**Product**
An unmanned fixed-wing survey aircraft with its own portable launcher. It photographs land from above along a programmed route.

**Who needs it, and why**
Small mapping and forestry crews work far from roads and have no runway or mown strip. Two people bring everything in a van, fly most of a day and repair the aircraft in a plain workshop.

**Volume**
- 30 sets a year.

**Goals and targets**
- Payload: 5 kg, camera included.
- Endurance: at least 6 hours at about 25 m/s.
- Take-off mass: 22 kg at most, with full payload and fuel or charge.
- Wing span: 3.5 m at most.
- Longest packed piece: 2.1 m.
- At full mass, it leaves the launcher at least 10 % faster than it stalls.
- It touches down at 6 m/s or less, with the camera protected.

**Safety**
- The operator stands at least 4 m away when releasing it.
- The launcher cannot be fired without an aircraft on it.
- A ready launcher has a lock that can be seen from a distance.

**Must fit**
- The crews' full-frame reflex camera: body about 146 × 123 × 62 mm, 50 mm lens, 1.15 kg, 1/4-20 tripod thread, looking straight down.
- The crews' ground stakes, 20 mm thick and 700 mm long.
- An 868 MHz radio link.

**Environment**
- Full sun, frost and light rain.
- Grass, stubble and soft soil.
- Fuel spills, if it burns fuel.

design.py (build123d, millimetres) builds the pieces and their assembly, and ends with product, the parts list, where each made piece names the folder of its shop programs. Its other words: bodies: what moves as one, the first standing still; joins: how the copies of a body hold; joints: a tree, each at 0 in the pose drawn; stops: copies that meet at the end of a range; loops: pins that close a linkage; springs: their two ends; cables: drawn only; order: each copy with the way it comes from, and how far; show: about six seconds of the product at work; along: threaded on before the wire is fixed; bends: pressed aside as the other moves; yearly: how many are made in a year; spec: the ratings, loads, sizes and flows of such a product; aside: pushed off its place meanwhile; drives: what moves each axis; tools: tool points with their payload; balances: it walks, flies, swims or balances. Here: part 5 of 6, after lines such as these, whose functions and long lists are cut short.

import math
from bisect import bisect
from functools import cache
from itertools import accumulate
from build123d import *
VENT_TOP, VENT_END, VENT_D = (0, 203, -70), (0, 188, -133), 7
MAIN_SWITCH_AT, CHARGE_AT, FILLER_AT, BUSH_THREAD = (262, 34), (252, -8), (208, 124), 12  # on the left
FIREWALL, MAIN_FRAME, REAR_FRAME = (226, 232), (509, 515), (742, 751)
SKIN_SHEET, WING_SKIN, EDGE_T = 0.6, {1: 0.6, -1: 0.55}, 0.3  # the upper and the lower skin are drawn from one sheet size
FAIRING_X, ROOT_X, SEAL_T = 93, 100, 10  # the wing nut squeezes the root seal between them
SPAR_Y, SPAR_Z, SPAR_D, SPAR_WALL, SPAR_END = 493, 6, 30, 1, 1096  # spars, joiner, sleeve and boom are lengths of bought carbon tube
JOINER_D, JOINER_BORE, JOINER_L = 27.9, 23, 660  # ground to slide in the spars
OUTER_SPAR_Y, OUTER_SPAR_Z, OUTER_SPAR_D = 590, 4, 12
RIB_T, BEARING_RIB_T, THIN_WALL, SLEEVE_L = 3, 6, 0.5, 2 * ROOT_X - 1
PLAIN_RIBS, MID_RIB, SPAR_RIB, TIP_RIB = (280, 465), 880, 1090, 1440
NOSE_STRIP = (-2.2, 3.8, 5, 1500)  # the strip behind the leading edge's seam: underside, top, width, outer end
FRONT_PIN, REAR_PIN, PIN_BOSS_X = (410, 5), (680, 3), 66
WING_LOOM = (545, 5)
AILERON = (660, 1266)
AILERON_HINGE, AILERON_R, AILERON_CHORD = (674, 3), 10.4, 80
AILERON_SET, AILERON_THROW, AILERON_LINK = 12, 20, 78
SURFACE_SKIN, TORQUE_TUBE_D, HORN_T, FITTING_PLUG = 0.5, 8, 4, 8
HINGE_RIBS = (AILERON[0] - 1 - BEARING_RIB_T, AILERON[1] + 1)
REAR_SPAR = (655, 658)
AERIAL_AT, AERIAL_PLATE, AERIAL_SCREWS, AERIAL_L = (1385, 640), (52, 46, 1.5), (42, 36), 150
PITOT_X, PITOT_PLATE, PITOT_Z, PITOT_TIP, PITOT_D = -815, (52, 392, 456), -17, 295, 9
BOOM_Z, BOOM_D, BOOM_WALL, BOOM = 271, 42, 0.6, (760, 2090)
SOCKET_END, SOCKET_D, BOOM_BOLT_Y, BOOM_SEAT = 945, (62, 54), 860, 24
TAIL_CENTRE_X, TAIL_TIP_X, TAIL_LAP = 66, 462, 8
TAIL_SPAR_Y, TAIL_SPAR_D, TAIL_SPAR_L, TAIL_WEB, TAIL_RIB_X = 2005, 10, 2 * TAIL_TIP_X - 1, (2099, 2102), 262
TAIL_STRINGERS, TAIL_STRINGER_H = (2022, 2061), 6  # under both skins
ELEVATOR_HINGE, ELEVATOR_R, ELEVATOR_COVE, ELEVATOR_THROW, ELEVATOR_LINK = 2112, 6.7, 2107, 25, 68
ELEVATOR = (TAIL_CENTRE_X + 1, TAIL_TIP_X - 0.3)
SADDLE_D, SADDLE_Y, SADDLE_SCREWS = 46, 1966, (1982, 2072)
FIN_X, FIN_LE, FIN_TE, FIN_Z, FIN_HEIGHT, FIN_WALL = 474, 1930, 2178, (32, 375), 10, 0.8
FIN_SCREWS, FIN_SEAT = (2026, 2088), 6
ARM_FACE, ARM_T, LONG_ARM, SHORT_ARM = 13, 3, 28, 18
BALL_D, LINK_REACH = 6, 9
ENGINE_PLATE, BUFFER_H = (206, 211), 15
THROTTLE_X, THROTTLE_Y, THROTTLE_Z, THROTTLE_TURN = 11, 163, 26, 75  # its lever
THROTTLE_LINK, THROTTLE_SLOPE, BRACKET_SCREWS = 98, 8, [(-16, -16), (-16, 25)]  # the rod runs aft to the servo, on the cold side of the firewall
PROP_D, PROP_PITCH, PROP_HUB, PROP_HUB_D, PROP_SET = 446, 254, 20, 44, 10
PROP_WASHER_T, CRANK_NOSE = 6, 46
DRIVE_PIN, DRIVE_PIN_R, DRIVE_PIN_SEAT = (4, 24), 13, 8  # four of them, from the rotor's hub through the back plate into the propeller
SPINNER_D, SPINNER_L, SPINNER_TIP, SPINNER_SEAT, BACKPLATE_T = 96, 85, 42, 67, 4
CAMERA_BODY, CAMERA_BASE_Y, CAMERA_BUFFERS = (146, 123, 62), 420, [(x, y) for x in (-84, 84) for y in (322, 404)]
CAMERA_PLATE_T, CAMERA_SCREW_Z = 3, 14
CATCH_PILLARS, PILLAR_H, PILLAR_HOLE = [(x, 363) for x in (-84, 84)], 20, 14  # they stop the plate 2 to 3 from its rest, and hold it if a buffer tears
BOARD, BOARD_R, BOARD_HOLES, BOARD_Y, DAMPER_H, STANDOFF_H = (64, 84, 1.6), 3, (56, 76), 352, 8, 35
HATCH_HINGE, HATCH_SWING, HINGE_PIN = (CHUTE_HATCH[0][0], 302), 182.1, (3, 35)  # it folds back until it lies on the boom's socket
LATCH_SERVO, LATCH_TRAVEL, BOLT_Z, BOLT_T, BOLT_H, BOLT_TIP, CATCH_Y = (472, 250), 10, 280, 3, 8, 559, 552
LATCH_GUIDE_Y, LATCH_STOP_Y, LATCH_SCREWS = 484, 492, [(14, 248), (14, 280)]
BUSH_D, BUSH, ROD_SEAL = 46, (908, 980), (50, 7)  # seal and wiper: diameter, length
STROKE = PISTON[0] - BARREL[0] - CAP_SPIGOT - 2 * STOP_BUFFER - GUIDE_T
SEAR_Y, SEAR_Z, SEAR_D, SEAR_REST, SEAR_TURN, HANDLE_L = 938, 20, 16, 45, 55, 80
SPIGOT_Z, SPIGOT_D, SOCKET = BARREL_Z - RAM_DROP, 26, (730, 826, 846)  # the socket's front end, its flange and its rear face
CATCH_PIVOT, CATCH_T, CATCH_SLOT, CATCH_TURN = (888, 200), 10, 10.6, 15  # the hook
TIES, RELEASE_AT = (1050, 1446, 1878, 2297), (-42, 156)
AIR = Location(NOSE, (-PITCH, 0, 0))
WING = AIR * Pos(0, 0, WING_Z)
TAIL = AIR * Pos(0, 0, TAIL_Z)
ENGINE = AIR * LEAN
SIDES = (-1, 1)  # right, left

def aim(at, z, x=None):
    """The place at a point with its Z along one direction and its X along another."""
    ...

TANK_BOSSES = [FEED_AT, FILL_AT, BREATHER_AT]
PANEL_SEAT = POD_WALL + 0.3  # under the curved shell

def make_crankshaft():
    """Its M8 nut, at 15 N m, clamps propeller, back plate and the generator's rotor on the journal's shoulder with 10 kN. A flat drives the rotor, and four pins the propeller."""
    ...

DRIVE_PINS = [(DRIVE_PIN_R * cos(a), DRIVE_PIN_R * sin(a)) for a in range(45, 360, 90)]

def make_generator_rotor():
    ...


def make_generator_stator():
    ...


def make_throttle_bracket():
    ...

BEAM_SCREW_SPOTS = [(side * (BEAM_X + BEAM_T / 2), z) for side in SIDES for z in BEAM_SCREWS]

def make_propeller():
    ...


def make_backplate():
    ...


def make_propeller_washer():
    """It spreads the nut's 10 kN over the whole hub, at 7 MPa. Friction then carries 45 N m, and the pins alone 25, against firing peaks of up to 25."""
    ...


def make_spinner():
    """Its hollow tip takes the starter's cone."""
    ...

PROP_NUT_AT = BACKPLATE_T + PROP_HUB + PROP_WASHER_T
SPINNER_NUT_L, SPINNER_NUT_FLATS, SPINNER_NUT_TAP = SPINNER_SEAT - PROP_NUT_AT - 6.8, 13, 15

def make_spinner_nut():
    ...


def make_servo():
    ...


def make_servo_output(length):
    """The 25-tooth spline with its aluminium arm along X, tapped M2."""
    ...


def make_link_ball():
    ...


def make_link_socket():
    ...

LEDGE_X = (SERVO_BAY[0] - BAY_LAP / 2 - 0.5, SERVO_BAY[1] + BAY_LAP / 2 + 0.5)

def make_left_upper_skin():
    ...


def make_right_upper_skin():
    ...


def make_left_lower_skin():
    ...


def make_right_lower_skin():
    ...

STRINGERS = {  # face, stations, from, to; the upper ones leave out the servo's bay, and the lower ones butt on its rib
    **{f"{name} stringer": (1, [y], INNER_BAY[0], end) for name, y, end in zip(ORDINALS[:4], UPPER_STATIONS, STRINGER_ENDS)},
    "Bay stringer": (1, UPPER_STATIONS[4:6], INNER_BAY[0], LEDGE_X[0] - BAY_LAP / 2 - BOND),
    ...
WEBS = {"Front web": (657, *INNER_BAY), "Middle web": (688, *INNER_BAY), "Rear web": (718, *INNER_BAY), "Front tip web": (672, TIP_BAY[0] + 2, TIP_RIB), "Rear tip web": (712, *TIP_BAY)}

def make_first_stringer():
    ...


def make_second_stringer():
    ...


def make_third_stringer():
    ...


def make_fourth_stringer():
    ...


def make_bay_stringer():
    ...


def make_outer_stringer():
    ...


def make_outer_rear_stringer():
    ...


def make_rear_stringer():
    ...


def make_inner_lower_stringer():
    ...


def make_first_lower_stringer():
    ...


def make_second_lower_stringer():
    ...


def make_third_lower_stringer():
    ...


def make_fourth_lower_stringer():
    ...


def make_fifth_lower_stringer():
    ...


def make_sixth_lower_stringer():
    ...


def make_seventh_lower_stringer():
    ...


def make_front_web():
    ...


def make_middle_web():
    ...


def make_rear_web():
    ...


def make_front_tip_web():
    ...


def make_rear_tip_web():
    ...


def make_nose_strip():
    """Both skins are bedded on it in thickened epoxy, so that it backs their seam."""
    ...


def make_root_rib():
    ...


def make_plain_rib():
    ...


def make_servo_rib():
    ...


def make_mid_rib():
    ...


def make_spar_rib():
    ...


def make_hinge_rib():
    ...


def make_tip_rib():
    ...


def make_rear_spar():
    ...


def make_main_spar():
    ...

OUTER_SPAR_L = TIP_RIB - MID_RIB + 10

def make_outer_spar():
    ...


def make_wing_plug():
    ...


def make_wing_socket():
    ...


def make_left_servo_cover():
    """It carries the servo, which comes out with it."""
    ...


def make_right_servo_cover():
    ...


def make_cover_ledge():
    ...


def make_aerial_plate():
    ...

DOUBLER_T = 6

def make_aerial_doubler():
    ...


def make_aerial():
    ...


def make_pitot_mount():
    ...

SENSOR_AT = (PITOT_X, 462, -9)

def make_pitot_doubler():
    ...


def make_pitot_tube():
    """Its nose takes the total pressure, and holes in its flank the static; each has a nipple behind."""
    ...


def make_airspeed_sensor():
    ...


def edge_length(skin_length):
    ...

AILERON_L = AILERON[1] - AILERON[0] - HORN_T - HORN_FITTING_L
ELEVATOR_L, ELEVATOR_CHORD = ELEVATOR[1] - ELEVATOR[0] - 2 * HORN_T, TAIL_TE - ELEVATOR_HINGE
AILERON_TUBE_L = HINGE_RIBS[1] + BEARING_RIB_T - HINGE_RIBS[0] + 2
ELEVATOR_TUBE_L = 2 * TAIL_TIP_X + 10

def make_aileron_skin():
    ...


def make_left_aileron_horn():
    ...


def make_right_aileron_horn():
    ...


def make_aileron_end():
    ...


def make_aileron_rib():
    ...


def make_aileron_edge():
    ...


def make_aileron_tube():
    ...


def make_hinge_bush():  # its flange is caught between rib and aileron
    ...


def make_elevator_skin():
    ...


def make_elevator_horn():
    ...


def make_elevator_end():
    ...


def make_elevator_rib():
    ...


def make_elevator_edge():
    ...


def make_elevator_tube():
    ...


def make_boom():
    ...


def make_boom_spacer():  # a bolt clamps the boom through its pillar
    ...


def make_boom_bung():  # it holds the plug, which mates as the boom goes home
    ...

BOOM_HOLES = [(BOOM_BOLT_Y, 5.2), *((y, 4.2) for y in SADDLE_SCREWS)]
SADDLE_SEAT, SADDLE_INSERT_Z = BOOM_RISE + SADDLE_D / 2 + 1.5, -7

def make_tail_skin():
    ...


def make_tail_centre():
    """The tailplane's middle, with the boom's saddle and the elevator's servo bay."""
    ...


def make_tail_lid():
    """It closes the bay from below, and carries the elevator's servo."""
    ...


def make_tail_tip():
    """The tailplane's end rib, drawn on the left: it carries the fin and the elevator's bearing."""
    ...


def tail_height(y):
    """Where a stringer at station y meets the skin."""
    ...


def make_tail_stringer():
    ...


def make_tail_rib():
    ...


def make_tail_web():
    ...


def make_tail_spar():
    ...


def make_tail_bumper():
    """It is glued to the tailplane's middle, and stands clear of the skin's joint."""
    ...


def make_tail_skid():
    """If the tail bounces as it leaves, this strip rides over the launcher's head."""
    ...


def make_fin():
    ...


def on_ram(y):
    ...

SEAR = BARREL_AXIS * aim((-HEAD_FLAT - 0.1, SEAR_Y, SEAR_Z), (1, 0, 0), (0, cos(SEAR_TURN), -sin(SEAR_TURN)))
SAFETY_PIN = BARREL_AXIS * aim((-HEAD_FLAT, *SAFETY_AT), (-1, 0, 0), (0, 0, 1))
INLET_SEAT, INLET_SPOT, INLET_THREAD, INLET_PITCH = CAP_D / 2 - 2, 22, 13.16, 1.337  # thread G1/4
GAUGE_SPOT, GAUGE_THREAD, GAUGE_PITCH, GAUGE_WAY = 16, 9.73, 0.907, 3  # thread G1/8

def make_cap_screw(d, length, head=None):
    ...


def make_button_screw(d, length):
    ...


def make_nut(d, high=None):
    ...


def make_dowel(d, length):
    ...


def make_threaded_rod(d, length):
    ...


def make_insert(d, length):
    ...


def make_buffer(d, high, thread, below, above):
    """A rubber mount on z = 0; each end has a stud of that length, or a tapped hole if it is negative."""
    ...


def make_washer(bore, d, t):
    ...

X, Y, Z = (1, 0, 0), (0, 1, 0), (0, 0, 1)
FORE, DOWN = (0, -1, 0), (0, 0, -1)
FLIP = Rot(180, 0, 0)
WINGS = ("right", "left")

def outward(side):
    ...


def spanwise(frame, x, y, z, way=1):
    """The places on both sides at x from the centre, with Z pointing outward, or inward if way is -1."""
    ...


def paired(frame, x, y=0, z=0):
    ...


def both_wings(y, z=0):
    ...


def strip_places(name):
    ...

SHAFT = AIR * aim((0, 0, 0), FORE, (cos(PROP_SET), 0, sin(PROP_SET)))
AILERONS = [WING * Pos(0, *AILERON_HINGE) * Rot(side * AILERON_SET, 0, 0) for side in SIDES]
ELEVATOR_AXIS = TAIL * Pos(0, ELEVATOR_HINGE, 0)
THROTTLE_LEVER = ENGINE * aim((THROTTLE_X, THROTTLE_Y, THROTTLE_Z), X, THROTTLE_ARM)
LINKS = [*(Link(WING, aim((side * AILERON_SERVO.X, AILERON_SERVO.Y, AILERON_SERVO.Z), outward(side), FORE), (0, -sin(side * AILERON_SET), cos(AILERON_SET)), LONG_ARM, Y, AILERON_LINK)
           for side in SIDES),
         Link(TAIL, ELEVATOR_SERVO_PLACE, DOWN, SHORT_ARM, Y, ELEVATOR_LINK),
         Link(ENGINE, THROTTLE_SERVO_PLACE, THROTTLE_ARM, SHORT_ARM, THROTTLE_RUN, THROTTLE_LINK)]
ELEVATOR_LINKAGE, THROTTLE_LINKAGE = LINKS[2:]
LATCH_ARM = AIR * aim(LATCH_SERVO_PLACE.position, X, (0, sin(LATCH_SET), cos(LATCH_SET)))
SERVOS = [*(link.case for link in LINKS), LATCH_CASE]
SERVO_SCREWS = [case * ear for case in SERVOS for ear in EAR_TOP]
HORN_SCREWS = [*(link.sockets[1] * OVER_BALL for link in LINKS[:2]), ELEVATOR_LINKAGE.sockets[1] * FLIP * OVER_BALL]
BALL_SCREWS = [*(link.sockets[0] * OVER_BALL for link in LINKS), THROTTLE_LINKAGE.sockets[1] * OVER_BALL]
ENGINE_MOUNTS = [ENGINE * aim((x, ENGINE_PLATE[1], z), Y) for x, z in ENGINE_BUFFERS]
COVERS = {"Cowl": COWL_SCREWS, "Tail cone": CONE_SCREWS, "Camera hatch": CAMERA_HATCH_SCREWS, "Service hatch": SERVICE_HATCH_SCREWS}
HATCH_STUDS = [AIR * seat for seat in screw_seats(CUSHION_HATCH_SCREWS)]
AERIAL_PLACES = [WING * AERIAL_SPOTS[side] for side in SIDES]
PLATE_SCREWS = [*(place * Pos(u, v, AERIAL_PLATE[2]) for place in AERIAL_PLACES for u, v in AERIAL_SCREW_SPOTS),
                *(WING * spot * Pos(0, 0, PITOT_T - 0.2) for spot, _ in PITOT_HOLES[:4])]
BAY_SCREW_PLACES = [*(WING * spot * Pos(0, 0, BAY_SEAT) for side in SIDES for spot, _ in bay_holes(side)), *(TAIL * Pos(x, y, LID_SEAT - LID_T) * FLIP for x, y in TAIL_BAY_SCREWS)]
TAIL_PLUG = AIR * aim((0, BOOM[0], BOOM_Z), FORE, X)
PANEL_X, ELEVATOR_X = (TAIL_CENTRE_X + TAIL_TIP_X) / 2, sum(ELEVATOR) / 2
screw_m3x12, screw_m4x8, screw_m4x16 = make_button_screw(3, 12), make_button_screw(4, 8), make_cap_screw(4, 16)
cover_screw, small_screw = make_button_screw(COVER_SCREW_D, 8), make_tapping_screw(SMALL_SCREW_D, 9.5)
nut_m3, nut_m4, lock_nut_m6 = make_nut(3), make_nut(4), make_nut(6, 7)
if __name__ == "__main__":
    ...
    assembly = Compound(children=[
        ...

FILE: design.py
        *[ENGINE * aim((x, ENGINE_PLATE[1], z), Y) * screw_m4x16 for x, z in BEAM_SCREW_SPOTS],  # Beam screw
        *[mount * make_buffer(15, BUFFER_H, 4, 10, 10) for mount in ENGINE_MOUNTS],  # Engine buffer
        *[mount * Pos(0, 0, FIREWALL[1] - ENGINE_PLATE[1]) * make_washer(4.3, 9, 0.8) for mount in ENGINE_MOUNTS],  # Firewall washer
        *[mount * Pos(0, 0, FIREWALL[1] - ENGINE_PLATE[1] + 0.8) * nut_m4 for mount in ENGINE_MOUNTS],  # Firewall nut
        *[mount * Pos(0, 0, ENGINE_PLATE[0] - ENGINE_PLATE[1]) * FLIP * make_nut(4, 5) for mount in ENGINE_MOUNTS],  # Mount nut
        SHAFT * make_generator_stator(),  # Generator stator-1
        SHAFT * make_crankshaft(),  # Crankshaft-1
        SHAFT * make_generator_rotor(),  # Generator rotor-1
        *[SHAFT * Pos(x, y, -DRIVE_PIN_SEAT) * make_dowel(*DRIVE_PIN) for x, y in DRIVE_PINS],  # Drive pin
        SHAFT * make_backplate(),  # Back plate-1
        SHAFT * make_propeller(),  # Propeller-1
        SHAFT * Pos(0, 0, BACKPLATE_T + PROP_HUB) * make_propeller_washer(),  # Propeller washer-1
        SHAFT * Pos(0, 0, PROP_NUT_AT) * make_nut(8),  # Propeller nut-1
        SHAFT * Pos(0, 0, SPINNER_SEAT - SPINNER_NUT_L) * make_spinner_nut(),  # Spinner nut-1
        SHAFT * make_spinner(),  # Spinner-1
        SHAFT * Pos(0, 0, SPINNER_SEAT + 3) * make_button_screw(5, 12),  # Spinner screw-1
        # servos and links: right aileron, left aileron, elevator, throttle, latch
        *[place * make_servo() for place in SERVOS[:2]],  # Aileron servo
        *[link.output * make_servo_output(LONG_ARM) for link in LINKS[:2]],  # Aileron servo arm
        *[place * make_servo() for place in SERVOS[2:]],  # Servo
        *[place * make_servo_output(SHORT_ARM) for place in (ELEVATOR_LINKAGE.output, THROTTLE_LINKAGE.output, LATCH_ARM)],  # Servo arm
        *[place * small_screw for place in SERVO_SCREWS],  # Servo screw
        ENGINE * make_throttle_bracket(),  # Throttle bracket-1
        *[place * make_link_ball() for link in LINKS for place in link.sockets],  # Link ball
        *[place * make_link_socket() for link in LINKS for place in link.sockets],  # Link socket
        *[place * aim((LINK_REACH + 8, 0, 0), X, Z) * Rot(0, 0, 30) * make_nut(3, 1.5) for link in LINKS for place in link.sockets],  # Link nut
        *[link.rod * make_threaded_rod(3, AILERON_LINK - 2 * LINK_REACH) for link in LINKS[:2]],  # Aileron rod
        ELEVATOR_LINKAGE.rod * make_threaded_rod(3, ELEVATOR_LINK - 2 * LINK_REACH),  # Elevator rod-1
        THROTTLE_LINKAGE.rod * make_threaded_rod(3, THROTTLE_LINK - 2 * LINK_REACH),  # Throttle rod-1
        *[place * make_cap_screw(2, 10) for place in BALL_SCREWS],  # Link screw
        *[place * make_cap_screw(2, 12) for place in HORN_SCREWS],  # Horn screw
        *[place * Pos(0, 0, -BALL_D - HORN_T) * FLIP * make_nut(2) for place in HORN_SCREWS],  # Horn nut
        # the wings
        WING * make_right_upper_skin(),  # Right upper skin-1
        WING * make_right_lower_skin(),  # Right lower skin-1
        WING * make_left_upper_skin(),  # Left upper skin-1
        WING * make_left_lower_skin(),  # Left lower skin-1
        *[place * make_main_spar() for place in spanwise(WING, ROOT_X, SPAR_Y, SPAR_Z)],  # Main spar
        *[place * make_outer_spar() for place in spanwise(WING, MID_RIB - 4, OUTER_SPAR_Y, OUTER_SPAR_Z)],  # Outer spar
        *[place * make_rear_spar() for place in both_wings(sum(REAR_SPAR) / 2)],  # Rear spar
        *[place * make_first_stringer() for place in strip_places("First stringer")],  # First stringer
        *[place * make_second_stringer() for place in strip_places("Second stringer")],  # Second stringer
        *[place * make_third_stringer() for place in strip_places("Third stringer")],  # Third stringer
        *[place * make_fourth_stringer() for place in strip_places("Fourth stringer")],  # Fourth stringer
        *[place * make_bay_stringer() for place in strip_places("Bay stringer")],  # Bay stringer
        *[place * make_outer_stringer() for place in strip_places("Outer stringer")],  # Outer stringer
        *[place * make_outer_rear_stringer() for place in strip_places("Outer rear stringer")],  # Outer rear stringer
        *[place * make_rear_stringer() for place in strip_places("Rear stringer")],  # Rear stringer
        *[place * make_inner_lower_stringer() for place in strip_places("Inner lower stringer")],  # Inner lower stringer
        *[place * make_first_lower_stringer() for place in strip_places("First lower stringer")],  # First lower stringer
        *[place * make_second_lower_stringer() for place in strip_places("Second lower stringer")],  # Second lower stringer
        *[place * make_third_lower_stringer() for place in strip_places("Third lower stringer")],  # Third lower stringer
        *[place * make_fourth_lower_stringer() for place in strip_places("Fourth lower stringer")],  # Fourth lower stringer
        *[place * make_fifth_lower_stringer() for place in strip_places("Fifth lower stringer")],  # Fifth lower stringer
        *[place * make_sixth_lower_stringer() for place in strip_places("Sixth lower stringer")],  # Sixth lower stringer
        *[place * make_seventh_lower_stringer() for place in strip_places("Seventh lower stringer")],  # Seventh lower stringer
        *[place * make_front_web() for place in strip_places("Front web")],  # Front web
        *[place * make_middle_web() for place in strip_places("Middle web")],  # Middle web
        *[place * make_rear_web() for place in strip_places("Rear web")],  # Rear web
        *[place * make_front_tip_web() for place in strip_places("Front tip web")],  # Front tip web
        *[place * make_rear_tip_web() for place in strip_places("Rear tip web")],  # Rear tip web
        *[WING * Location((0, 0, sum(NOSE_STRIP[:2]) / 2), (0, turn, 0)) * make_nose_strip() for turn in (180, 0)],  # Nose strip
        *[place * make_root_rib() for place in paired(WING, ROOT_X + BEARING_RIB_T / 2)],  # Root rib
        *[place * make_plain_rib() for x in PLAIN_RIBS for place in paired(WING, x + RIB_T / 2)],  # Plain rib
        *[place * make_servo_rib() for place in paired(WING, HINGE_RIBS[0] + BEARING_RIB_T / 2)],  # Servo rib
        *[place * make_mid_rib() for place in paired(WING, MID_RIB + RIB_T / 2)],  # Mid rib
        *[place * make_spar_rib() for place in paired(WING, SPAR_RIB + RIB_T / 2)],  # Spar rib
        *[place * make_hinge_rib() for place in paired(WING, HINGE_RIBS[1] + BEARING_RIB_T / 2)],  # Hinge rib
        *[place * make_tip_rib() for place in paired(WING, TIP_RIB + RIB_T / 2)],  # Tip rib
        *[place * make_threaded_rod(5, 60) for place in spanwise(WING, ROOT_X + 14, *FRONT_PIN)],  # Root stud
        *[place * make_washer(5.3, 25, 1.5) for place in spanwise(WING, ROOT_X + BEARING_RIB_T, *FRONT_PIN)],  # Root stud washer
        *[place * make_nut(5) for place in spanwise(WING, ROOT_X + BEARING_RIB_T + 1.5, *FRONT_PIN)],  # Root stud nut
        *[place * make_dowel(6, 30) for place in spanwise(WING, ROOT_X + 10, *REAR_PIN, -1)],  # Root pin
        *[place * make_wing_plug() for place in spanwise(WING, ROOT_X, *WING_LOOM, -1)],  # Wing plug
        *[place * make_hinge_bush() for x, way in ((AILERON[0] - 1, 1), (AILERON[1] + 1, -1)) for place in spanwise(WING, x, *AILERON_HINGE, way)],  # Hinge bush
        *[hinge * Pos(side * (AILERON[1] - HORN_T - AILERON_L / 2), 0, 0) * make_aileron_skin() for side, hinge in zip(SIDES, AILERONS)],  # Aileron skin
        AILERONS[0] * Pos(-AILERON[0], 0, 0) * make_right_aileron_horn(),  # Right aileron horn-1
        AILERONS[1] * Pos(AILERON[0], 0, 0) * make_left_aileron_horn(),  # Left aileron horn-1
        *[hinge * Location((side * AILERON[1], 0, 0), (0, 90 + 90 * side, 0)) * make_aileron_end() for side, hinge in zip(SIDES, AILERONS)],  # Aileron end
        *[hinge * Pos(side * (AILERON[0] + k * AILERON_L / 3), 0, 0) * make_aileron_rib() for k in (1, 2) for side, hinge in zip(SIDES, AILERONS)],  # Aileron rib
        *[hinge * aim((side * (AILERON[1] - HORN_T - AILERON_L / 2) - edge_length(AILERON_L) / 2, 0, 0), X, Y) * make_aileron_edge() for side, hinge in zip(SIDES, AILERONS)],  # Aileron edge
        *[hinge * aim((side * (HINGE_RIBS[0] - 1), 0, 0), outward(side)) * make_aileron_tube() for side, hinge in zip(SIDES, AILERONS)],  # Aileron tube
        WING * make_right_servo_cover(),  # Right servo cover-1
        WING * make_left_servo_cover(),  # Left servo cover-1
        *[WING * Pos(side * x, 0, 0) * make_cover_ledge() for side in SIDES for x in LEDGE_X],  # Cover ledge
        *[place * small_screw for place in BAY_SCREW_PLACES],  # Bay screw
        *[place * make_aerial_plate() for place in AERIAL_PLACES],  # Aerial plate
        *[place * Pos(0, 0, -WING_SKIN[-1] - 0.25 - DOUBLER_T) * make_aerial_doubler() for place in AERIAL_PLACES],  # Aerial doubler
        *[place * Pos(0, 0, AERIAL_PLATE[2]) * make_aerial() for place in AERIAL_PLACES],  # Aerial
        *[place * FLIP * make_nut(6, 3.2) for place in AERIAL_PLACES],  # Aerial nut
        WING * make_pitot_mount(),  # Pitot mount-1
        WING * make_pitot_doubler(),  # Pitot doubler-1

        WING * aim((PITOT_X, PITOT_TIP, PITOT_Z), Y, X) * make_pitot_tube(),  # Pitot tube-1
        WING * Pos(SENSOR_AT) * make_airspeed_sensor(),  # Airspeed sensor-1
        *[place * small_screw for place in PLATE_SCREWS],  # Plate screw
        # boom and tail
        AIR * aim((0, BOOM[0], BOOM_Z), Y, Z) * make_boom(),  # Boom-1
        *[AIR * aim((0, y, BOOM_Z), Y, Z) * make_boom_spacer() for y, _ in BOOM_HOLES],  # Boom spacer
        TAIL_PLUG * make_boom_bung(),  # Boom bung-1
        TAIL_PLUG * make_wing_plug(),  # Tail plug-1
        TAIL_PLUG * make_wing_socket(),  # Tail socket-1
        AIR * Pos(0, BOOM_BOLT_Y, BOOM_Z + BOOM_SEAT) * make_cap_screw(5, 55),  # Boom bolt-1
        AIR * Pos(0, BOOM_BOLT_Y, BOOM_Z - BOOM_SEAT) * FLIP * make_nut(5, 6.2),  # Boom nut-1
        TAIL * make_tail_centre(),  # Tail centre-1
        TAIL * make_tail_lid(),  # Tail lid-1
        *[TAIL * Pos(0, y, SADDLE_SEAT) * make_cap_screw(4, 60) for y in SADDLE_SCREWS],  # Saddle screw
        *[TAIL * Pos(0, y, SADDLE_INSERT_Z) * FLIP * make_insert(4, 6) for y in SADDLE_SCREWS],  # Saddle insert
        TAIL * aim((-TAIL_SPAR_L / 2, TAIL_SPAR_Y, 0), X) * make_tail_spar(),  # Tail spar-1
        *[place * make_tail_rib() for place in paired(TAIL, TAIL_RIB_X)],  # Tail rib
        *[place * make_tail_stringer() for face in (1, -1) for y in TAIL_STRINGERS for place in paired(TAIL, PANEL_X, y, face * (tail_height(y) - TAIL_STRINGER_H / 2))],  # Tail stringer
        *[place * make_tail_web() for place in paired(TAIL, PANEL_X, sum(TAIL_WEB) / 2)],  # Tail web
        *[place * Rot(0, turn, 0) * make_tail_skin() for turn in (0, 180) for place in paired(TAIL, PANEL_X)],  # Tail skin
        *[TAIL * Rot(0, turn, 0) * make_tail_tip() for turn in (180, 0)],  # Tail tip
        *[TAIL * Rot(0, turn, 0) * make_tail_bumper() for turn in (180, 0)],  # Tail bumper
        TAIL * make_tail_skid(),  # Tail skid-1
        *[place * make_fin() for place in paired(TAIL, FIN_X)],  # Fin
        *[place * make_button_screw(3, 30) for y in FIN_SCREWS for place in spanwise(TAIL, FIN_X + FIN_SEAT, y, 0)],  # Fin screw
        *[place * make_insert(3, 4) for y in FIN_SCREWS for place in spanwise(TAIL, TAIL_TIP_X - 11, y, 0, -1)],  # Fin insert
        *[place * make_elevator_skin() for place in paired(ELEVATOR_AXIS, ELEVATOR_X)],  # Elevator skin
        *[place * make_elevator_rib() for k in (-1, 0, 1) for place in paired(ELEVATOR_AXIS, ELEVATOR_X + k * ELEVATOR_L / 4)],  # Elevator rib
        *[place * aim((-edge_length(ELEVATOR_L) / 2, 0, 0), X, Y) * make_elevator_edge() for place in paired(ELEVATOR_AXIS, ELEVATOR_X)],  # Elevator edge
        ELEVATOR_AXIS * Pos(-ELEVATOR[0], 0, 0) * make_elevator_horn(),  # Elevator horn-1
        *[ELEVATOR_AXIS * Location((x, 0, 0), (0, turn, 0)) * make_elevator_end() for x, turn in ((-ELEVATOR[1], 0), (ELEVATOR[0], 0), (ELEVATOR[1], 180))],  # Elevator end
        ELEVATOR_AXIS * aim((-ELEVATOR_TUBE_L / 2, 0, 0), X) * make_elevator_tube(),  # Elevator tube-1
    ])


# ---------------------------------------------------------------- the product
def at(frame, *point):
    return tuple((frame * Pos(*point)).position)


def way(direction, frame=AIR):
    return tuple(Vector(at(frame, *direction)) - frame.position)


def up(place):
    return tuple(Plane(place).z_dir)


def n(name, *numbers):
    return [f"{name}-{k}" for k in numbers or (1,)]


def ones(*names):
    return [f"{name}-1" for name in names]


def first(name, count):
    return n(name, *range(1, count + 1))


def thread(d, pitch, a, b, male=False):
    """A thread between two points, or between two heights on Z."""
    a, b = ((0, 0, v) if isinstance(v, (int, float)) else v for v in (a, b))
    return {"male": male, "d": d, "pitch": pitch, "from": a, "to": b}


def made(material, finish, *names):
    return {name: {"folder": name.lower().replace(" ", "_"), "material": material, "finish": finish} for name in names}


def standard(table):
    return {name: {"bought": size} for size, names in table.items() for name in names.split(", ")}


def unit(name, material, finish, grams, *threads, **more):
    return {"bought": name, "material": material, "finish": finish, "grams": grams, **({"threads": threads} if threads else {}), **more}


def carbon_tube(d, bore, length, finish="black plastic", more=""):
    """A length of roll-wrapped tube, at 1.55 g/cm3."""
    return unit(f"roll-wrapped carbon tube {d:g} x {bore:g}, cut to {length:g}{more}", "carbon fibre", finish, round(1.55e-3 * math.pi / 4 * (d ** 2 - bore ** 2) * length))


GREY, OLIVE, GREEN, BLACK = "#948c86 paint", "#75663a paint", "#3d4d1c paint", "#1d1a1b paint"
NYLON, ALLOY, PLY = "white plastic", "aluminium 6061-T6", "plywood"
PETROL_ENGINE = "four-stroke petrol engine 36 cm3, 2.4 kW at 9000 rpm, with carburettor and silencer"
GENERATOR = "permanent-magnet ring generator 80 W, three-phase, 12 mm bore, hub reamed for four drive pins"
WING_SERVO, SERVO = (f"thin-wing digital servo 30 x 10 x 35, 8.4 V, 1 N m, with {arm} mm arm" for arm in (LONG_ARM, SHORT_ARM))
BALL_LINK, WING_CONNECTOR, TAIL_CONNECTOR = "ball link M3 with 2 mm bore", "keyed panel connector, 7 poles and one coaxial, 5 A", "keyed panel connector, 3 poles, 5 A"
HOOK_BOLT = "stainless eye screw M6 x 40 with captive snap hook 60 x 4"
ARM_THREAD = lambda length: thread(2, 0.4, (length, 0, ARM_FACE), (length, 0, ARM_FACE - ARM_T))

PIECES = {
    **made("ASA", GREY, "Right pod shell", "Left pod shell", "Right upper skin", "Right lower skin", "Left upper skin", "Left lower skin", "Tail skin"),
    **made("PC", GREY, "Aileron skin", "Elevator skin"),
    **made("PA12", GREY, "Cowl", "Tail cone", "Camera hatch", "Cushion hatch", "Service hatch", "Parachute hatch", "Pylon cap", "Right root fairing", "Left root fairing",
           "Right servo cover", "Left servo cover", "Right aileron horn", "Left aileron horn", "Aileron end", "Elevator horn", "Elevator end", "Tail centre", "Tail lid", "Fin", "Vent scoop"),
    **made("PA12", "dark grey plastic", "Cowl ring", "Cone ring", "Camera coaming", "Cushion coaming", "Service coaming", "Parachute coaming", "Latch housing",
           "Throttle bracket", "Battery tray", "Parachute well", "Bridle guide"),
    **made("PA12", NYLON, "Tank", "Tank lid", "Pitot doubler", "Cover ledge", "Boom spacer", "Boom bung", "Barometer cap"),
    **made("PA12", BLACK, "Spinner", "Pitot mount", "Tail bumper", "Tail skid", "Port ring", "Release handle"),
    **made("PA12", GREEN, "Tail tip"),
    **made(PLY, "birch", "Firewall", "Main frame", "Rear frame", "Front deck", "Rear deck", "Upper deck", "Sleeve hanger", "Root rib", "Servo rib", "Hinge rib",
           "Aileron rib", "Aerial doubler", "Tail rib", "Camera stop", "Nose strip", "Elevator rib"),
    **made("spruce", "spruce", *STRINGERS, *WEBS, "Plain rib", "Mid rib", "Spar rib", "Tip rib", "Rear spar", "Tail stringer", "Tail web", "Aileron edge", "Elevator edge"),
    **made("aluminium 7075-T6", "aluminium", "Elevator tube", "Launch socket", "Propeller washer"),
    **made(ALLOY, "aluminium", "Engine beam", "Engine plate", "Back plate", "Spinner nut", "Collar", "Leg point"),
    **made(ALLOY, OLIVE, "Barrel"),
    **made(ALLOY, GREEN, "Breech", "Gland", "Yoke", "Head", "Fork"),
    **made(ALLOY, "#ddd6c2 paint", "Leg", "Leg head"),
    **made("aluminium 5052-H32", "aluminium", "Camera plate", "Latch bolt"),
    **made("aluminium 5052-H32", GREEN, "Right foot bracket", "Left foot bracket", "Aerial plate"),
    **made("structural steel S355", "#9a8f4c paint", "Foot"),
    **made("alloy steel 42CrMo4", "blackened steel", "Sear", "Sear handle", "Hook"),
    **made("alloy steel 42CrMo4", GREEN, "Spigot"),
    **made("structural steel S355", "chrome", "Ram", "Piston"),
    **made("phenolic laminate", "brown plastic", "Ram guide"),
    **made("acetal (POM)", NYLON, "Ram bush", "Hinge bush"),
    **made("foam", "black foam", "Root seal"),
    **made("rubber NR", "black rubber", "Stop pad"),
    **made("fabric", "#1c1419 fabric", "Ballast sheet"),
    **made("fabric", "#f07828 fabric", "Streamer"),
    **made("FR4", "green", "Power board", "Autopilot board"),
    **standard({  # every thread in metal that has no lock nut is set with threadlocker
        "ISO7380 M6x16": "Bracket screw", "ISO7380 M6x10": "Barrel screw", "ISO4762 M6x55": "Head screw", "ISO4762 M6x50": "Fork screw", "ISO4762 M5x20": "Guide screw",
        "ISO4017 M10x65": "Pivot bolt", "ISO7040 M10": "Pivot nut", "ISO4017 M8x30": "Leg bolt", "ISO7040 M8": "Leg nut", "ISO7040 M6": "Foot nut, Leg eye nut",
        "ORING 80x3": "Barrel seal", "ORING 12x2": "Sear friction ring", "DIN6799 12": "Sear clip",
        "ISO2338 6x30": "Root pin", "ISO2338 3x35": "Hatch pin", "ISO2338 3x14": "Latch stop", "ISO7380 M3x8": "Cover screw", "INSERT M3x6": "Cover insert", "TAPPING 2.2x9.5": "Servo screw, Plate screw, Bay screw",
        "DIN315 M5": "Wing nut", "DIN137 M5": "Wing nut washer", "ROD M5x60": "Root stud", "ISO4032 M5": "Root stud nut", "ISO4035 M3": "Link nut",
        "ISO4032 M4": "Ring nut, Firewall nut", "ISO7089 M4": "Firewall washer", "ISO10511 M4": "Mount nut", "ISO10511 M3": "Unit nut", "ISO4032 M3": "Damper nut",
        "ISO7380 M3x12": "Unit screw", "ISO7380 M3x6": "Board screw", "ISO7380 M4x8": "Catch screw, Camera plate screw", "ISO4762 M4x16": "Engine screw, Beam screw",
        "ISO4032 M8": "Propeller nut", "ISO7380 M5x12": "Spinner screw", "ISO4035 M6x0.75": "Switch nut",
        "ISO4762 M2x4": "Latch crank screw", "ISO4762 M2x10": "Link screw", "ISO4762 M2x12": "Horn screw", "ISO4032 M2": "Horn nut",
        "ROD M3x60": "Aileron rod", "ROD M3x50": "Elevator rod", "ISO4035 M6": "Aerial nut",
        "ISO4762 M5x55": "Boom bolt", "ISO7040 M5": "Boom nut", "ISO4762 M4x60": "Saddle screw", "INSERT M4x6": "Saddle insert", "ISO7380 M3x30": "Fin screw", "INSERT M3x4": "Fin insert"}),
    "Main spar": carbon_tube(SPAR_D, SPAR_D - 2 * SPAR_WALL, SPAR_END - ROOT_X),
    "Joiner sleeve": carbon_tube(SPAR_D, SPAR_D - 2 * SPAR_WALL, SLEEVE_L),
    "Wing joiner": carbon_tube(JOINER_D, JOINER_BORE, JOINER_L, more=", ground"),
    "Outer spar": carbon_tube(OUTER_SPAR_D, OUTER_SPAR_D - 2 * THIN_WALL, OUTER_SPAR_L),
    "Aileron tube": carbon_tube(TORQUE_TUBE_D, TORQUE_TUBE_D - 2 * THIN_WALL, AILERON_TUBE_L, more=", ground"),
    "Tail spar": carbon_tube(TAIL_SPAR_D, TAIL_SPAR_D - 2 * THIN_WALL, TAIL_SPAR_L),
    "Boom": carbon_tube(BOOM_D, BOOM_D - 2 * BOOM_WALL, BOOM[1] - BOOM[0], OLIVE, ", cross-drilled and painted"),
    "Foot eye": unit("stainless eye screw M6 x 13, 15 mm eye", "stainless steel 304", "stainless steel", 14, thread(6, 1, 0, -13, True)),
    "Leg eye": unit(HOOK_BOLT, "stainless steel 304", "stainless steel", 20, thread(6, 1, 0, -40, True)),
    "Handling ring": unit("stainless swivel bolt M4 x 16 with oval link", "stainless steel 304", "stainless steel", 5, thread(4, 0.7, 0, -16, True)),
    "Sear stop": unit("hardened dowel pin 4 m6 x 20, steel, ISO 8734", "hardened steel, 60 HRC", "ground steel", 2),
    **dict.fromkeys(("Launch pin", "Hook pin"), unit("hardened dowel pin 8 m6 x 32, steel, ISO 8734", "hardened steel, 60 HRC", "ground steel", 12.5)),
    "Drive pin": unit("hardened dowel pin 4 m6 x 24, steel, ISO 8734", "hardened steel, 60 HRC", "ground steel", 2.4),
    "Leg pin": unit("coiled spring pin 4 x 35", "spring steel", "oiled spring steel", 2.1),
    "Fill valve": unit("self-sealing quick-coupling plug G1/4 with face seal, 60 bar", "brass", "brass", 32, thread(INLET_THREAD, INLET_PITCH, 0, -10, True)),
    "Safety valve": unit("safety valve G1/4 with face seal and venting knob, 46 bar", "brass", "blackened brass", 40, thread(INLET_THREAD, INLET_PITCH, 0, -10, True)),
    "Gauge": unit("miniature pressure gauge 25 mm, 0 to 60 bar, back entry G1/8 with face seal", "brass", "blackened brass", 20, thread(GAUGE_THREAD, GAUGE_PITCH, 0, -8, True)),
    "Stop buffer": unit("cellular polyurethane buffer 66 x 160, 0.65 g/cm3, 0.8 kJ, bored 42 off centre", "rubber", "black rubber", 212),
    "Ram seal": unit("spring-energised rod seal 40 x 50 x 7, carbon-filled PTFE, 200 bar, 20 m/s", "PTFE", "dark grey plastic", 9, flexible=True),
    "Ram wiper": unit("metal-cased rod wiper 40 x 50 x 7, with PTFE lip", "PTFE", "dark grey plastic", 12),
    "Fairlead": unit("flanged nylon fairlead, bore 6, for a hole of 10", "PA6", "black plastic", 0.7),
    "Lanyard": unit("braided polyester cord 4, 6 m", "fabric", "black fabric", 54),
    "Safety pin": unit("detent pin 6 x 21 with ring", "stainless steel 304", "stainless steel", 11),
    "Cable tie": unit("cable tie 4.8 x 370", "PA6", "black plastic", 2, flexible=True),
    "Snap hook": unit(HOOK_BOLT, "stainless steel 304", "stainless steel", 13),
    "Stay sleeve": unit("swage sleeve for wire rope 2.5", "aluminium", "aluminium", 4),
    "Eyelet": unit("sail eyelet, 10 mm bore", "brass", "blackened brass", 1.5),
    "Ignition switch": unit("sealed toggle switch 28 V 5 A, M6 bush", "steel", "black plastic", 6, thread(6, 0.75, -1.6, 5, True)),
    "Port glass": unit("optical window 72 x 2, coated", "glass", "#141214", 20),
    "Hatch spring": unit("torsion spring, wire 0.9, 6.4 outside, 6 coils, legs 170 degrees apart when free", "spring steel", "stainless steel", 1),
    "Hatch stud": unit("split nylon snap stud 3 x 4, reusable, 40 N to pull out", "PA6", "dark grey plastic", 0.1),
    "Main switch": unit("sealed two-pole toggle switch 28 V 15 A, M12 bush", "steel", "black plastic", 26, thread(BUSH_THREAD, 0.75, -PANEL_SEAT, 6, True)),
    "Charge socket": unit("DC barrel socket, panel 5.5 x 2.5, M12, 24 V 5 A, with cap", "brass", "black plastic", 6, thread(BUSH_THREAD, 0.75, 0, -9, True)),
    "Panel nut": unit("thin panel nut M12x0.75, hexagon 14, 2 thick, brass", "brass", "nickel", 1, thread(BUSH_THREAD, 0.75, 0, 2)),
    "Firewall tee nut": unit("tee nut M3 x 5, four prongs, steel", "steel", "zinc steel", 1, thread(3, 0.5, 1, -5)),
    "Deck tee nut": unit("tee nut M4 x 3.8, four prongs, steel", "steel", "zinc steel", 1.7, thread(4, 0.7, 1, -3.8)),
    "Catch pillar": unit("brass pillar M4, 20 high, with stud and tapped hole", "brass", "brass", 7, thread(4, 0.7, 0, -6, True), thread(4, 0.7, PILLAR_H, PILLAR_H - 8)),
    "Catch washer": unit("penny washer M4, 20 x 1.2, zinc steel", "steel", "zinc steel", 2.8),
    "Root stud washer": unit("penny washer M5, 25 x 1.5, zinc steel", "steel", "zinc steel", 5.5),
    "Hose barb": unit("brass barb for hose of 3 mm bore, with knurled heat-set shank 5 x 7", "brass", "brass", 2),
    "Wing socket": unit(WING_CONNECTOR + ", socket", "PA6", "black plastic", 6),
    "Wing plug": unit(WING_CONNECTOR + ", plug", "PA6", "black plastic", 6),
    "Tail socket": unit(TAIL_CONNECTOR + ", socket", "PA6", "black plastic", 4),
    "Tail plug": unit(TAIL_CONNECTOR + ", plug", "PA6", "black plastic", 4),
    "Firewall grommet": unit("rubber grommet 4 x 14 for a panel of 6", "rubber NBR", "black rubber", 1.7),
    "Throttle boot": unit("FKM push-rod boot for a rod of 3, hole of 14 and panel of 6", "rubber FKM", "black rubber", 1.4),
    "Exhaust clip": unit("spring hose clip 15", "stainless steel 304", "stainless steel", 2),
    "Filler": unit("self-sealing petrol fuelling valve, M12 bush, barb for hose of 3 mm bore", "aluminium", "black anodised aluminium", 8, thread(BUSH_THREAD, 0.75, 0, -9, True)),
    "Vent hose": unit("petrol hose 7 x 3.4", "rubber NBR", "#e0b820 rubber", 2, tube=VENT_D),
    "Vent grommet": unit("rubber grommet 7 x 10", "rubber NBR", "black rubber", 1),
    "Exhaust hose": unit("silicone exhaust deflector 15 x 11", "silicone", "dark grey rubber", 6, tube=15),
    "Header tank": unit("header tank 40 ml with felt pick-up", "HDPE", NYLON, 22),
    "Ignition": unit("capacitor ignition 6 to 8.4 V 0.5 A with Hall sensor", "aluminium", "aluminium", 113),
    "Regulator": unit("three-phase rectifier and 2S charger 8.4 V 80 W", "aluminium", "black anodised aluminium", 70),
    "Modem": unit("radio modem 868 MHz 0.5 W, 5 V 0.4 A, two aerial ports", "aluminium", "aluminium", 45),
    "Satellite receiver": unit("satellite receiver with patch aerial and compass, 5 V", "ABS", "black plastic", 28),
    "Battery": unit("lithium pack 2S 7.4 V 2200 mAh with protection and thermistor", "lithium cell", "blue plastic", 120),
    "Reserve pack": unit("lithium pack 2S 7.4 V 450 mAh with protection and thermistor", "lithium cell", "blue plastic", 28),
    "Battery strap": unit("hook-and-loop strap 16 x 200", "fabric", "black fabric", 3, flexible=True),
    "Board damper": unit("rubber buffer mount 8 x 8 M3, stud 6 mm and tapped hole", "rubber NR", "black rubber", 2, thread(3, 0.5, 0, -6, True), thread(3, 0.5, DAMPER_H, DAMPER_H - 5)),
    "Standoff": unit("brass pillar M3, 35 high, with stud and tapped hole", "brass", "brass", 7.5, thread(3, 0.5, 0, -6, True), thread(3, 0.5, STANDOFF_H, STANDOFF_H - 6)),
    "Camera buffer": unit("rubber buffer mount 15 x 15 M4, stud 6 mm and tapped hole", "rubber NR", "black rubber", 7, thread(4, 0.7, 0, 6), thread(4, 0.7, BUFFER_H, BUFFER_H + 6, True)),
    "Engine buffer": unit("rubber buffer mount 15 x 15 M4, 70 Shore, two studs 10 mm", "rubber NR", "black rubber", 8, thread(4, 0.7, 0, -10, True), thread(4, 0.7, BUFFER_H, BUFFER_H + 10, True)),
    "Camera": unit("full-frame reflex camera with 50 mm lens, 8 V", "magnesium", "black plastic", 1150,
                   thread(6.35, 1.27, (0, CAMERA_BASE_Y, CAMERA_SCREW_Z), (0, CAMERA_BASE_Y - 8, CAMERA_SCREW_Z))),
    "Camera screw": unit("socket cap screw 1/4-20 UNC x 5/16", "steel", "stainless steel", 4, thread(6.35, 1.27, 0, -8, True)),
    "Parachute": unit("round parachute 11 m2 for 22 kg, packed in its bag, with sprung pilot chute", "fabric", "#e8641e fabric", 740),
    "Landing cushion": unit("landing cushion 40 litres with lanyard-fired gas inflator, packed", "fabric", "dark grey fabric", 420),
    "Engine": unit(PETROL_ENGINE, "aluminium", "#b8aea2 aluminium", 1080),
    "Silencer": unit(PETROL_ENGINE, "aluminium", "aluminium", 87),
    "Crankshaft": unit(PETROL_ENGINE, "steel", "steel", 165, thread(8, 1.25, CRANK_NOSE, 15, True)),
    "Throttle lever": unit(PETROL_ENGINE, "steel", "steel", 5, thread(2, 0.4, (SHORT_ARM, 0, 0), (SHORT_ARM, 0, -ARM_T))),
    "Generator stator": unit(GENERATOR, "copper", "copper", 95),
    "Generator rotor": unit(GENERATOR, "steel", "blackened steel", 115),
    "Propeller": unit("two-blade propeller 17.5 x 10, beech, drilled for four drive pins", "beech", "#ecc9ae paint", 62),
    "Aileron servo": unit(WING_SERVO, "aluminium", "black anodised aluminium", 26),
    "Aileron servo arm": unit(WING_SERVO, "aluminium", "aluminium", 3, ARM_THREAD(LONG_ARM)),
    "Servo": unit(SERVO, "aluminium", "black anodised aluminium", 26),
    "Servo arm": unit(SERVO, "aluminium", "aluminium", 2, ARM_THREAD(SHORT_ARM)),
    "Throttle rod": unit("polished push rod 3 x 80, both ends threaded M3", "stainless steel 304", "stainless steel", 4.3, thread(3, 0.5, 0, -14, True), thread(3, 0.5, -80, -66, True)),
    "Link ball": unit(BALL_LINK, "brass", "brass", 0.7),
    "Link socket": unit(BALL_LINK, "PA6", "black plastic", 0.5, thread(3, 0.5, (LINK_REACH + 8, 0, 0), (LINK_REACH - 1.5, 0, 0))),
    "Aerial": unit("rod aerial 868 MHz, 150 mm, M6 bulkhead", "TPU", "black plastic", 16, thread(6, 1, 0, -8, True)),
    "Pitot tube": unit("pitot-static tube 9 x 113, two nipples", "aluminium", "#c9a898 aluminium", 16),
    "Static port": unit("flush static port 5, with nipple for hose of 1.8 mm bore", "PA6", "black plastic", 0.2),
    "Airspeed sensor": unit("differential pressure sensor 1 psi, 5 V, two ports", "ABS", "black plastic", 4),
}


def link_bodies(name, k, arm, rod, *surface):
    """The three moving bodies of the k-th linkage."""
    return {f"{name} arm": [arm, f"Link ball-{2 * k - 1}", f"Link screw-{k}"], f"{name} rod": [rod, *n("Link socket", 2 * k - 1, 2 * k), *n("Link nut", 2 * k - 1, 2 * k)], name: [f"Link ball-{2 * k}", *surface]}


def aileron(k):
    return [f"{WINGS[k - 1].title()} aileron horn-1", *n("Aileron rib", k, k + 2), *(f"{name}-{k}" for name in ("Aileron skin", "Aileron edge", "Aileron end", "Aileron tube", "Horn screw", "Horn nut"))]


MOVING = {
    "safety pin": [*ones("Safety pin", "Streamer"), "Eyelet-4"],
    "sear": ones("Sear", "Sear handle", "Sear friction ring", "Sear clip"),
    "hook": ones("Hook"),
    "ram": [*ones("Ram", "Spigot", "Piston", "Ram guide"), *first("Guide screw", 2)],
    "propeller": [*ones("Crankshaft", "Generator rotor", "Back plate", "Propeller", "Propeller washer", "Propeller nut", "Spinner nut", "Spinner", "Spinner screw"), *first("Drive pin", len(DRIVE_PINS))],
    **link_bodies("right aileron", 1, "Aileron servo arm-1", "Aileron rod-1", *aileron(1)),
    **link_bodies("left aileron", 2, "Aileron servo arm-2", "Aileron rod-2", *aileron(2)),
    **link_bodies("elevator", 3, "Servo arm-1", "Elevator rod-1", *first("Elevator skin", 2), *first("Elevator rib", 6), *first("Elevator edge", 2), *first("Elevator end", 3),
                  *ones("Elevator horn", "Elevator tube"), "Horn screw-3", "Horn nut-3"),
    **link_bodies("throttle", 4, "Servo arm-2", "Throttle rod-1", "Throttle lever-1", "Link screw-5"),
    "latch arm": ["Servo arm-3", "Latch crank screw-1"],
    "latch": ones("Latch bolt"),
    "parachute hatch": ones("Parachute hatch"),
}


def hinge(name, on, place, axis, **more):
    return {"name": name, "type": "hinge", "on": on, "moves": name, "at": tuple(place), "axis": tuple(axis), **more}


def slide(name, on, moves, place, axis, travel, **more):
    return {"name": name, "type": "slide", "on": on, "moves": moves, "at": tuple(place), "axis": axis, "range": [0, travel], **more}


LINKED = ["right aileron", "left aileron", "elevator", "throttle"]
SURFACE_HINGES = [*(at(place, side * sum(AILERON) / 2, 0, 0) for side, place in zip(SIDES, AILERONS)), ELEVATOR_AXIS.position, THROTTLE_LEVER.position]
SURFACE_AXES = [X, X, X, way(X, ENGINE)]
SURFACE_RANGES = [*([-AILERON_THROW - side * AILERON_SET, AILERON_THROW - side * AILERON_SET] for side in SIDES), [-ELEVATOR_THROW, ELEVATOR_THROW], [0, THROTTLE_TURN]]
RELEASE, FIRED = FIN_TE - SOCKET[0], {"sear": SEAR_TURN, "hook": CATCH_TURN}
JOINTS = [
    slide("safety pin", "launcher", "safety pin", SAFETY_PIN.position, up(SAFETY_PIN), 40, loose=True),
    hinge("sear", "launcher", SEAR.position, X, range=[0, SEAR_TURN], holds_by=["Sear friction ring-1", "Head-1"]),
    hinge("hook", "launcher", at(AIR, 0, *CATCH_PIVOT), outward(-1), range=[0, CATCH_TURN], after={"sear": SEAR_TURN}, holds_by="load"),
    slide("launch", "launcher", "ram", on_ram(BUSH[0]).position, way(FORE), STROKE, after=FIRED, holds_by="load"),  # it ends where the piston meets the buffer
    slide("release", "ram", "aircraft", on_ram(SOCKET[2]).position, way(FORE), RELEASE, comes_out=True, after=FIRED, holds_by="load"),
    hinge("propeller", "aircraft", SHAFT.position, way(FORE)),
    *(joint for name, link, place, axis, limits in zip(LINKED, LINKS, SURFACE_HINGES, SURFACE_AXES, SURFACE_RANGES) for joint in (
        hinge(name, "aircraft", place, axis, range=limits), hinge(f"{name} arm", "aircraft", link.case.position, axis), hinge(f"{name} rod", f"{name} arm", link.pin, axis))),
    slide("latch", "aircraft", "latch", at(AIR, 0, LATCH_STOP_Y, BOLT_Z), way(FORE), LATCH_TRAVEL),
    hinge("latch arm", "aircraft", LATCH_ARM.position, X),
    hinge("parachute hatch", "aircraft", at(AIR, 0, *HATCH_HINGE), outward(-1), range=[0, HATCH_SWING], after={"latch": LATCH_TRAVEL}),
]


def joined(how, name, *others):
    return [[name, other, how] for other in others]


SHELLS = ones("Right pod shell", "Left pod shell")
COAMINGS = ones("Camera coaming", "Cushion coaming", "Service coaming", "Parachute coaming")
HOLDERS = {"Cowl": "Cowl ring", "Tail cone": "Cone ring", "Camera hatch": "Camera coaming", "Service hatch": "Service coaming"}


def cover_numbers(cover):
    """The numbers of a cover's screws and inserts."""
    start = sum(2 * len(spots) for spots in list(COVERS.values())[:list(COVERS).index(cover)])
    return range(start + 1, start + 1 + 2 * len(COVERS[cover]))


def strips(k, *names):
    """The copies of these stringers and webs in the k-th wing."""
    return [f"{name}-{i}" for name in names for i in range(k, len(strip_places(name)) + 1, 2)]

def wing_joins(k):
    side = WINGS[k - 1].title()
    upper, lower = f"{side} upper skin-1", f"{side} lower skin-1"
    root, servo, mid, spar, outer, tip = (f"{name} rib-{k}" for name in ("Root", "Servo", "Mid", "Spar", "Hinge", "Tip"))
    plain = n("Plain rib", k, k + 2)
    ribs = dict(zip((root, *plain, servo, mid, spar, outer, tip), (ROOT_X, *PLAIN_RIBS, HINGE_RIBS[0], MID_RIB, SPAR_RIB, HINGE_RIBS[1], TIP_RIB)))
    glued = {**{name: ([upper if face > 0 else lower], x0, x1) for name, (face, _, x0, x1) in STRINGERS.items()}, **{name: ([upper, lower], x0, x1) for name, (_, x0, x1) in WEBS.items()}}
    return [*(join for name, (skins, x0, x1) in glued.items() for strip in strips(k, name) for join in joined("glue", strip, *skins, *(rib for rib, x in ribs.items() if x0 < x < x1))),
            *joined("glue", f"Nose strip-{k}", upper, lower, root, *plain, servo, mid, spar, outer, tip),
            *joined("glue", f"Camera stop-{k}", "Front deck-1", "Main frame-1", f"Stop pad-{k}"), ["Main frame-1", f"Bridle guide-{k}", "glue"],
            *joined("glue", f"Main spar-{k}", root, *plain, servo, mid, spar), *joined("glue", f"Outer spar-{k}", mid, spar, outer, tip),
            *joined("glue", f"Rear spar-{k}", mid, spar), *(join for skin in (upper, lower) for join in joined("glue", skin, root, *plain, servo, mid, spar, outer, tip, f"Rear spar-{k}")),
            *joined("glue", root, f"Root stud-{k}", f"Root pin-{k}", f"Wing plug-{k}"), [servo, f"Hinge bush-{k}", "press"], [outer, f"Hinge bush-{k + 2}", "press"],
            *joined("glue", upper, lower, *n("Cover ledge", 2 * k - 1, 2 * k)), [lower, f"Aerial doubler-{k}", "glue"],
            *(join for name in ("Aileron skin", "Aileron tube") for join in joined("glue", f"{name}-{k}", f"{side} aileron horn-1", f"Aileron end-{k}", *n("Aileron rib", k, k + 2))),
            *joined("glue", f"{side} root fairing-1", SHELLS[k - 1], "Joiner sleeve-1", f"Root seal-{k}", f"Wing socket-{k}"),
            *joined("glue", f"Sleeve hanger-{k}", "Upper deck-1", "Main frame-1", "Joiner sleeve-1"),
            *(join for skin in n("Tail skin", k, k + 2) for join in joined("glue", skin, "Tail centre-1", f"Tail tip-{k}", f"Tail rib-{k}", f"Tail web-{k}")),
            *(join for i in range(4) for join in joined("glue", f"Tail stringer-{k + 2 * i}", f"Tail skin-{k + 2 * (i > 1)}", f"Tail rib-{k}")),
            *(join for rib in n("Elevator rib", k, k + 2, k + 4) for join in joined("glue", rib, f"Elevator skin-{k}", "Elevator tube-1")),
            *([f"{name} skin-{k}", f"{name} edge-{k}", "glue"] for name in ("Aileron", "Elevator")),
            *joined("glue", "Tail spar-1", f"Tail rib-{k}", f"Tail tip-{k}"), [*n("Tail skin", k, k + 2), "glue"], [f"Tail bumper-{k}", "Tail centre-1", "glue"],
            *joined("press", f"Tail tip-{k}", *n("Fin insert", k, k + 2)), ["Tail centre-1", f"Saddle insert-{k}", "press"],
            *joined("press", f"Leg-{k}", *n("Leg pin", 2 * k - 1, 2 * k)), [f"Leg head-{k}", f"Leg pin-{2 * k - 1}", "press"], [f"Leg point-{k}", f"Leg pin-{2 * k}", "press"],
            *joined("linked", f"Snap hook-{k}", f"Leg eye-{k}", f"Eyelet-{k}"), ["Head-1", f"Sear stop-{k}", "glue"]]  # the stops are set with retaining compound


JOINS = [
    *joined("weld", "Ram-1", "Spigot-1", "Piston-1"), ["Gland-1", "Stop buffer-1", "glue"], *joined("glue", "Ram guide-2", *first("Stop buffer", 2)), ["Gland-1", "Ram bush-1", "press"],
    ["Collar-1", "Ram wiper-1", "press"], ["Yoke-1", "Fairlead-1", "glue"], ["Release handle-1", "Lanyard-1", "linked"], ["Release handle-1", "Foot-1", "rests"],
    ["Sear-1", "Sear handle-1", "glue"], ["Streamer-1", "Eyelet-4", "crimp"], ["Safety pin-1", "Eyelet-4", "linked"],
    *joined("crimp", "Ballast sheet-1", *first("Eyelet", 3)), ["Main spar-2", "Wing joiner-1", "glue"],
    *joined("tie", "Barrel-1", *first("Cable tie", len(TIES))),
    [*SHELLS, "glue"], *(join for shell in SHELLS for join in joined("glue", shell, *COAMINGS, *ones("Cowl ring", "Cone ring", "Pylon cap", "Main frame", "Rear frame", "Front deck", "Rear deck", "Upper deck"))),
    *joined("glue", "Firewall-1", *ones("Cowl ring", "Front deck", "Upper deck")), *joined("glue", "Main frame-1", *ones("Front deck", "Rear deck", "Upper deck")),
    *joined("glue", "Rear frame-1", *ones("Rear deck", "Pylon cap", "Launch socket")), *joined("glue", "Pylon cap-1", *ones("Launch socket", "Cone ring", "Rear deck")),
    ["Fork-1", "Hook pin-1", "glue"], ["Launch socket-1", "Launch pin-1", "glue"],  # with retaining compound
    ["Parachute coaming-1", "Hatch pin-1", "glue"], ["Latch housing-1", "Latch stop-1", "glue"],
    *joined("glue", "Port ring-1", "Camera hatch-1", "Port glass-1"), *joined("glue", "Tank-1", *ones("Front deck", "Firewall", "Tank lid")), *joined("press", "Tank-1", *first("Hose barb", len(TANK_BOSSES))),
    *joined("press", "Firewall-1", *first("Firewall tee nut", 4)), *joined("press", "Front deck-1", *first("Deck tee nut", 6)), ["Front deck-1", "Battery tray-1", "glue"],
    *(join for cover, holder in HOLDERS.items() for join in joined("press", f"{holder}-1", *n("Cover insert", *cover_numbers(cover)))),
    *(join for stud in first("Hatch stud", len(HATCH_STUDS)) for join in joined("snap", stud, "Cushion hatch-1", "Cushion coaming-1")),
    *joined("glue", "Parachute well-1", "Rear deck-1", "Rear frame-1"), ["Tail centre-1", "Tail skid-1", "glue"],
    *(join for strap in first("Battery strap", 2) for join in joined("tie", strap, "Battery tray-1", *first("Battery", 2))),
    ["Parachute-1", "Rear deck-1", "rests"], *joined("snap", "Firewall-1", *first("Firewall grommet", 2), "Throttle boot-1"),
    ["Landing cushion-1", "Rear deck-1", "glue"], ["Parachute well-1", "Satellite receiver-1", "glue"], ["Upper deck-1", "Reserve pack-1", "glue"],  # by hook-and-loop tape, and come off again
    *joined("glue", "Boom-1", "Boom bung-1", *first("Boom spacer", len(BOOM_HOLES))), ["Boom bung-1", "Tail plug-1", "glue"], ["Pylon cap-1", "Tail socket-1", "glue"],
    *joined("press", "Generator rotor-1", *first("Drive pin", len(DRIVE_PINS))),
    ["Engine-1", "Generator stator-1", "press"], ["Silencer-1", "Exhaust hose-1", "press"], ["Exhaust clip-1", "Exhaust hose-1", "clamp"],
    ["Vent grommet-1", "Vent hose-1", "press"], ["Vent grommet-1", "Cowl-1", "snap"],
    *joined("glue", "Right pod shell-1", "Static port-1", "Vent scoop-1"), ["Autopilot board-1", "Barometer cap-1", "glue"],
    ["Right lower skin-1", "Pitot doubler-1", "glue"], ["Pitot mount-1", "Pitot tube-1", "glue"], ["Pitot doubler-1", "Airspeed sensor-1", "glue"], ["Tail spar-1", "Tail centre-1", "glue"],
    *joined("glue", "Elevator tube-1", "Elevator horn-1", *first("Elevator end", 3)), *joined("glue", "Elevator skin-1", "Elevator horn-1", "Elevator end-1"),
    *joined("glue", "Elevator skin-2", *n("Elevator end", 2, 3)),
    *wing_joins(1), *wing_joins(2),
]


# ---------------------------------------------------------------- order of assembly; directions are the aircraft's
def put(copies, direction=None, travel=40, frame=AIR):
    copies = [copies] if isinstance(copies, str) else copies
    copies = [c if c[0] == "@" or c[-1].isdigit() else f"{c}-1" for c in copies]
    return {"put": copies, **({"from": way(direction, frame), "travel": travel} if direction else {})}


def led(copies, *moves, frame=AIR):
    """Pieces that come in by several moves, given from their place outward."""
    return {**put(copies), "path": [way(move, frame) for move in moves]}


def each(name, places, start=1, travel=30):
    """Screws and nuts, each along its own axis."""
    return [put(f"{name}-{k}", Z, travel, place) for k, place in enumerate(places, start)]


def laid(copies, how):
    return {**put(copies), "in_place": how}


def built(name, steps, *how):
    """A group that is built aside, and then put."""
    return [{"group": name, "steps": steps}, put(f"@{name}", *how)]


LEVEL, LEFT, RIGHT = Location(), X, outward(-1)
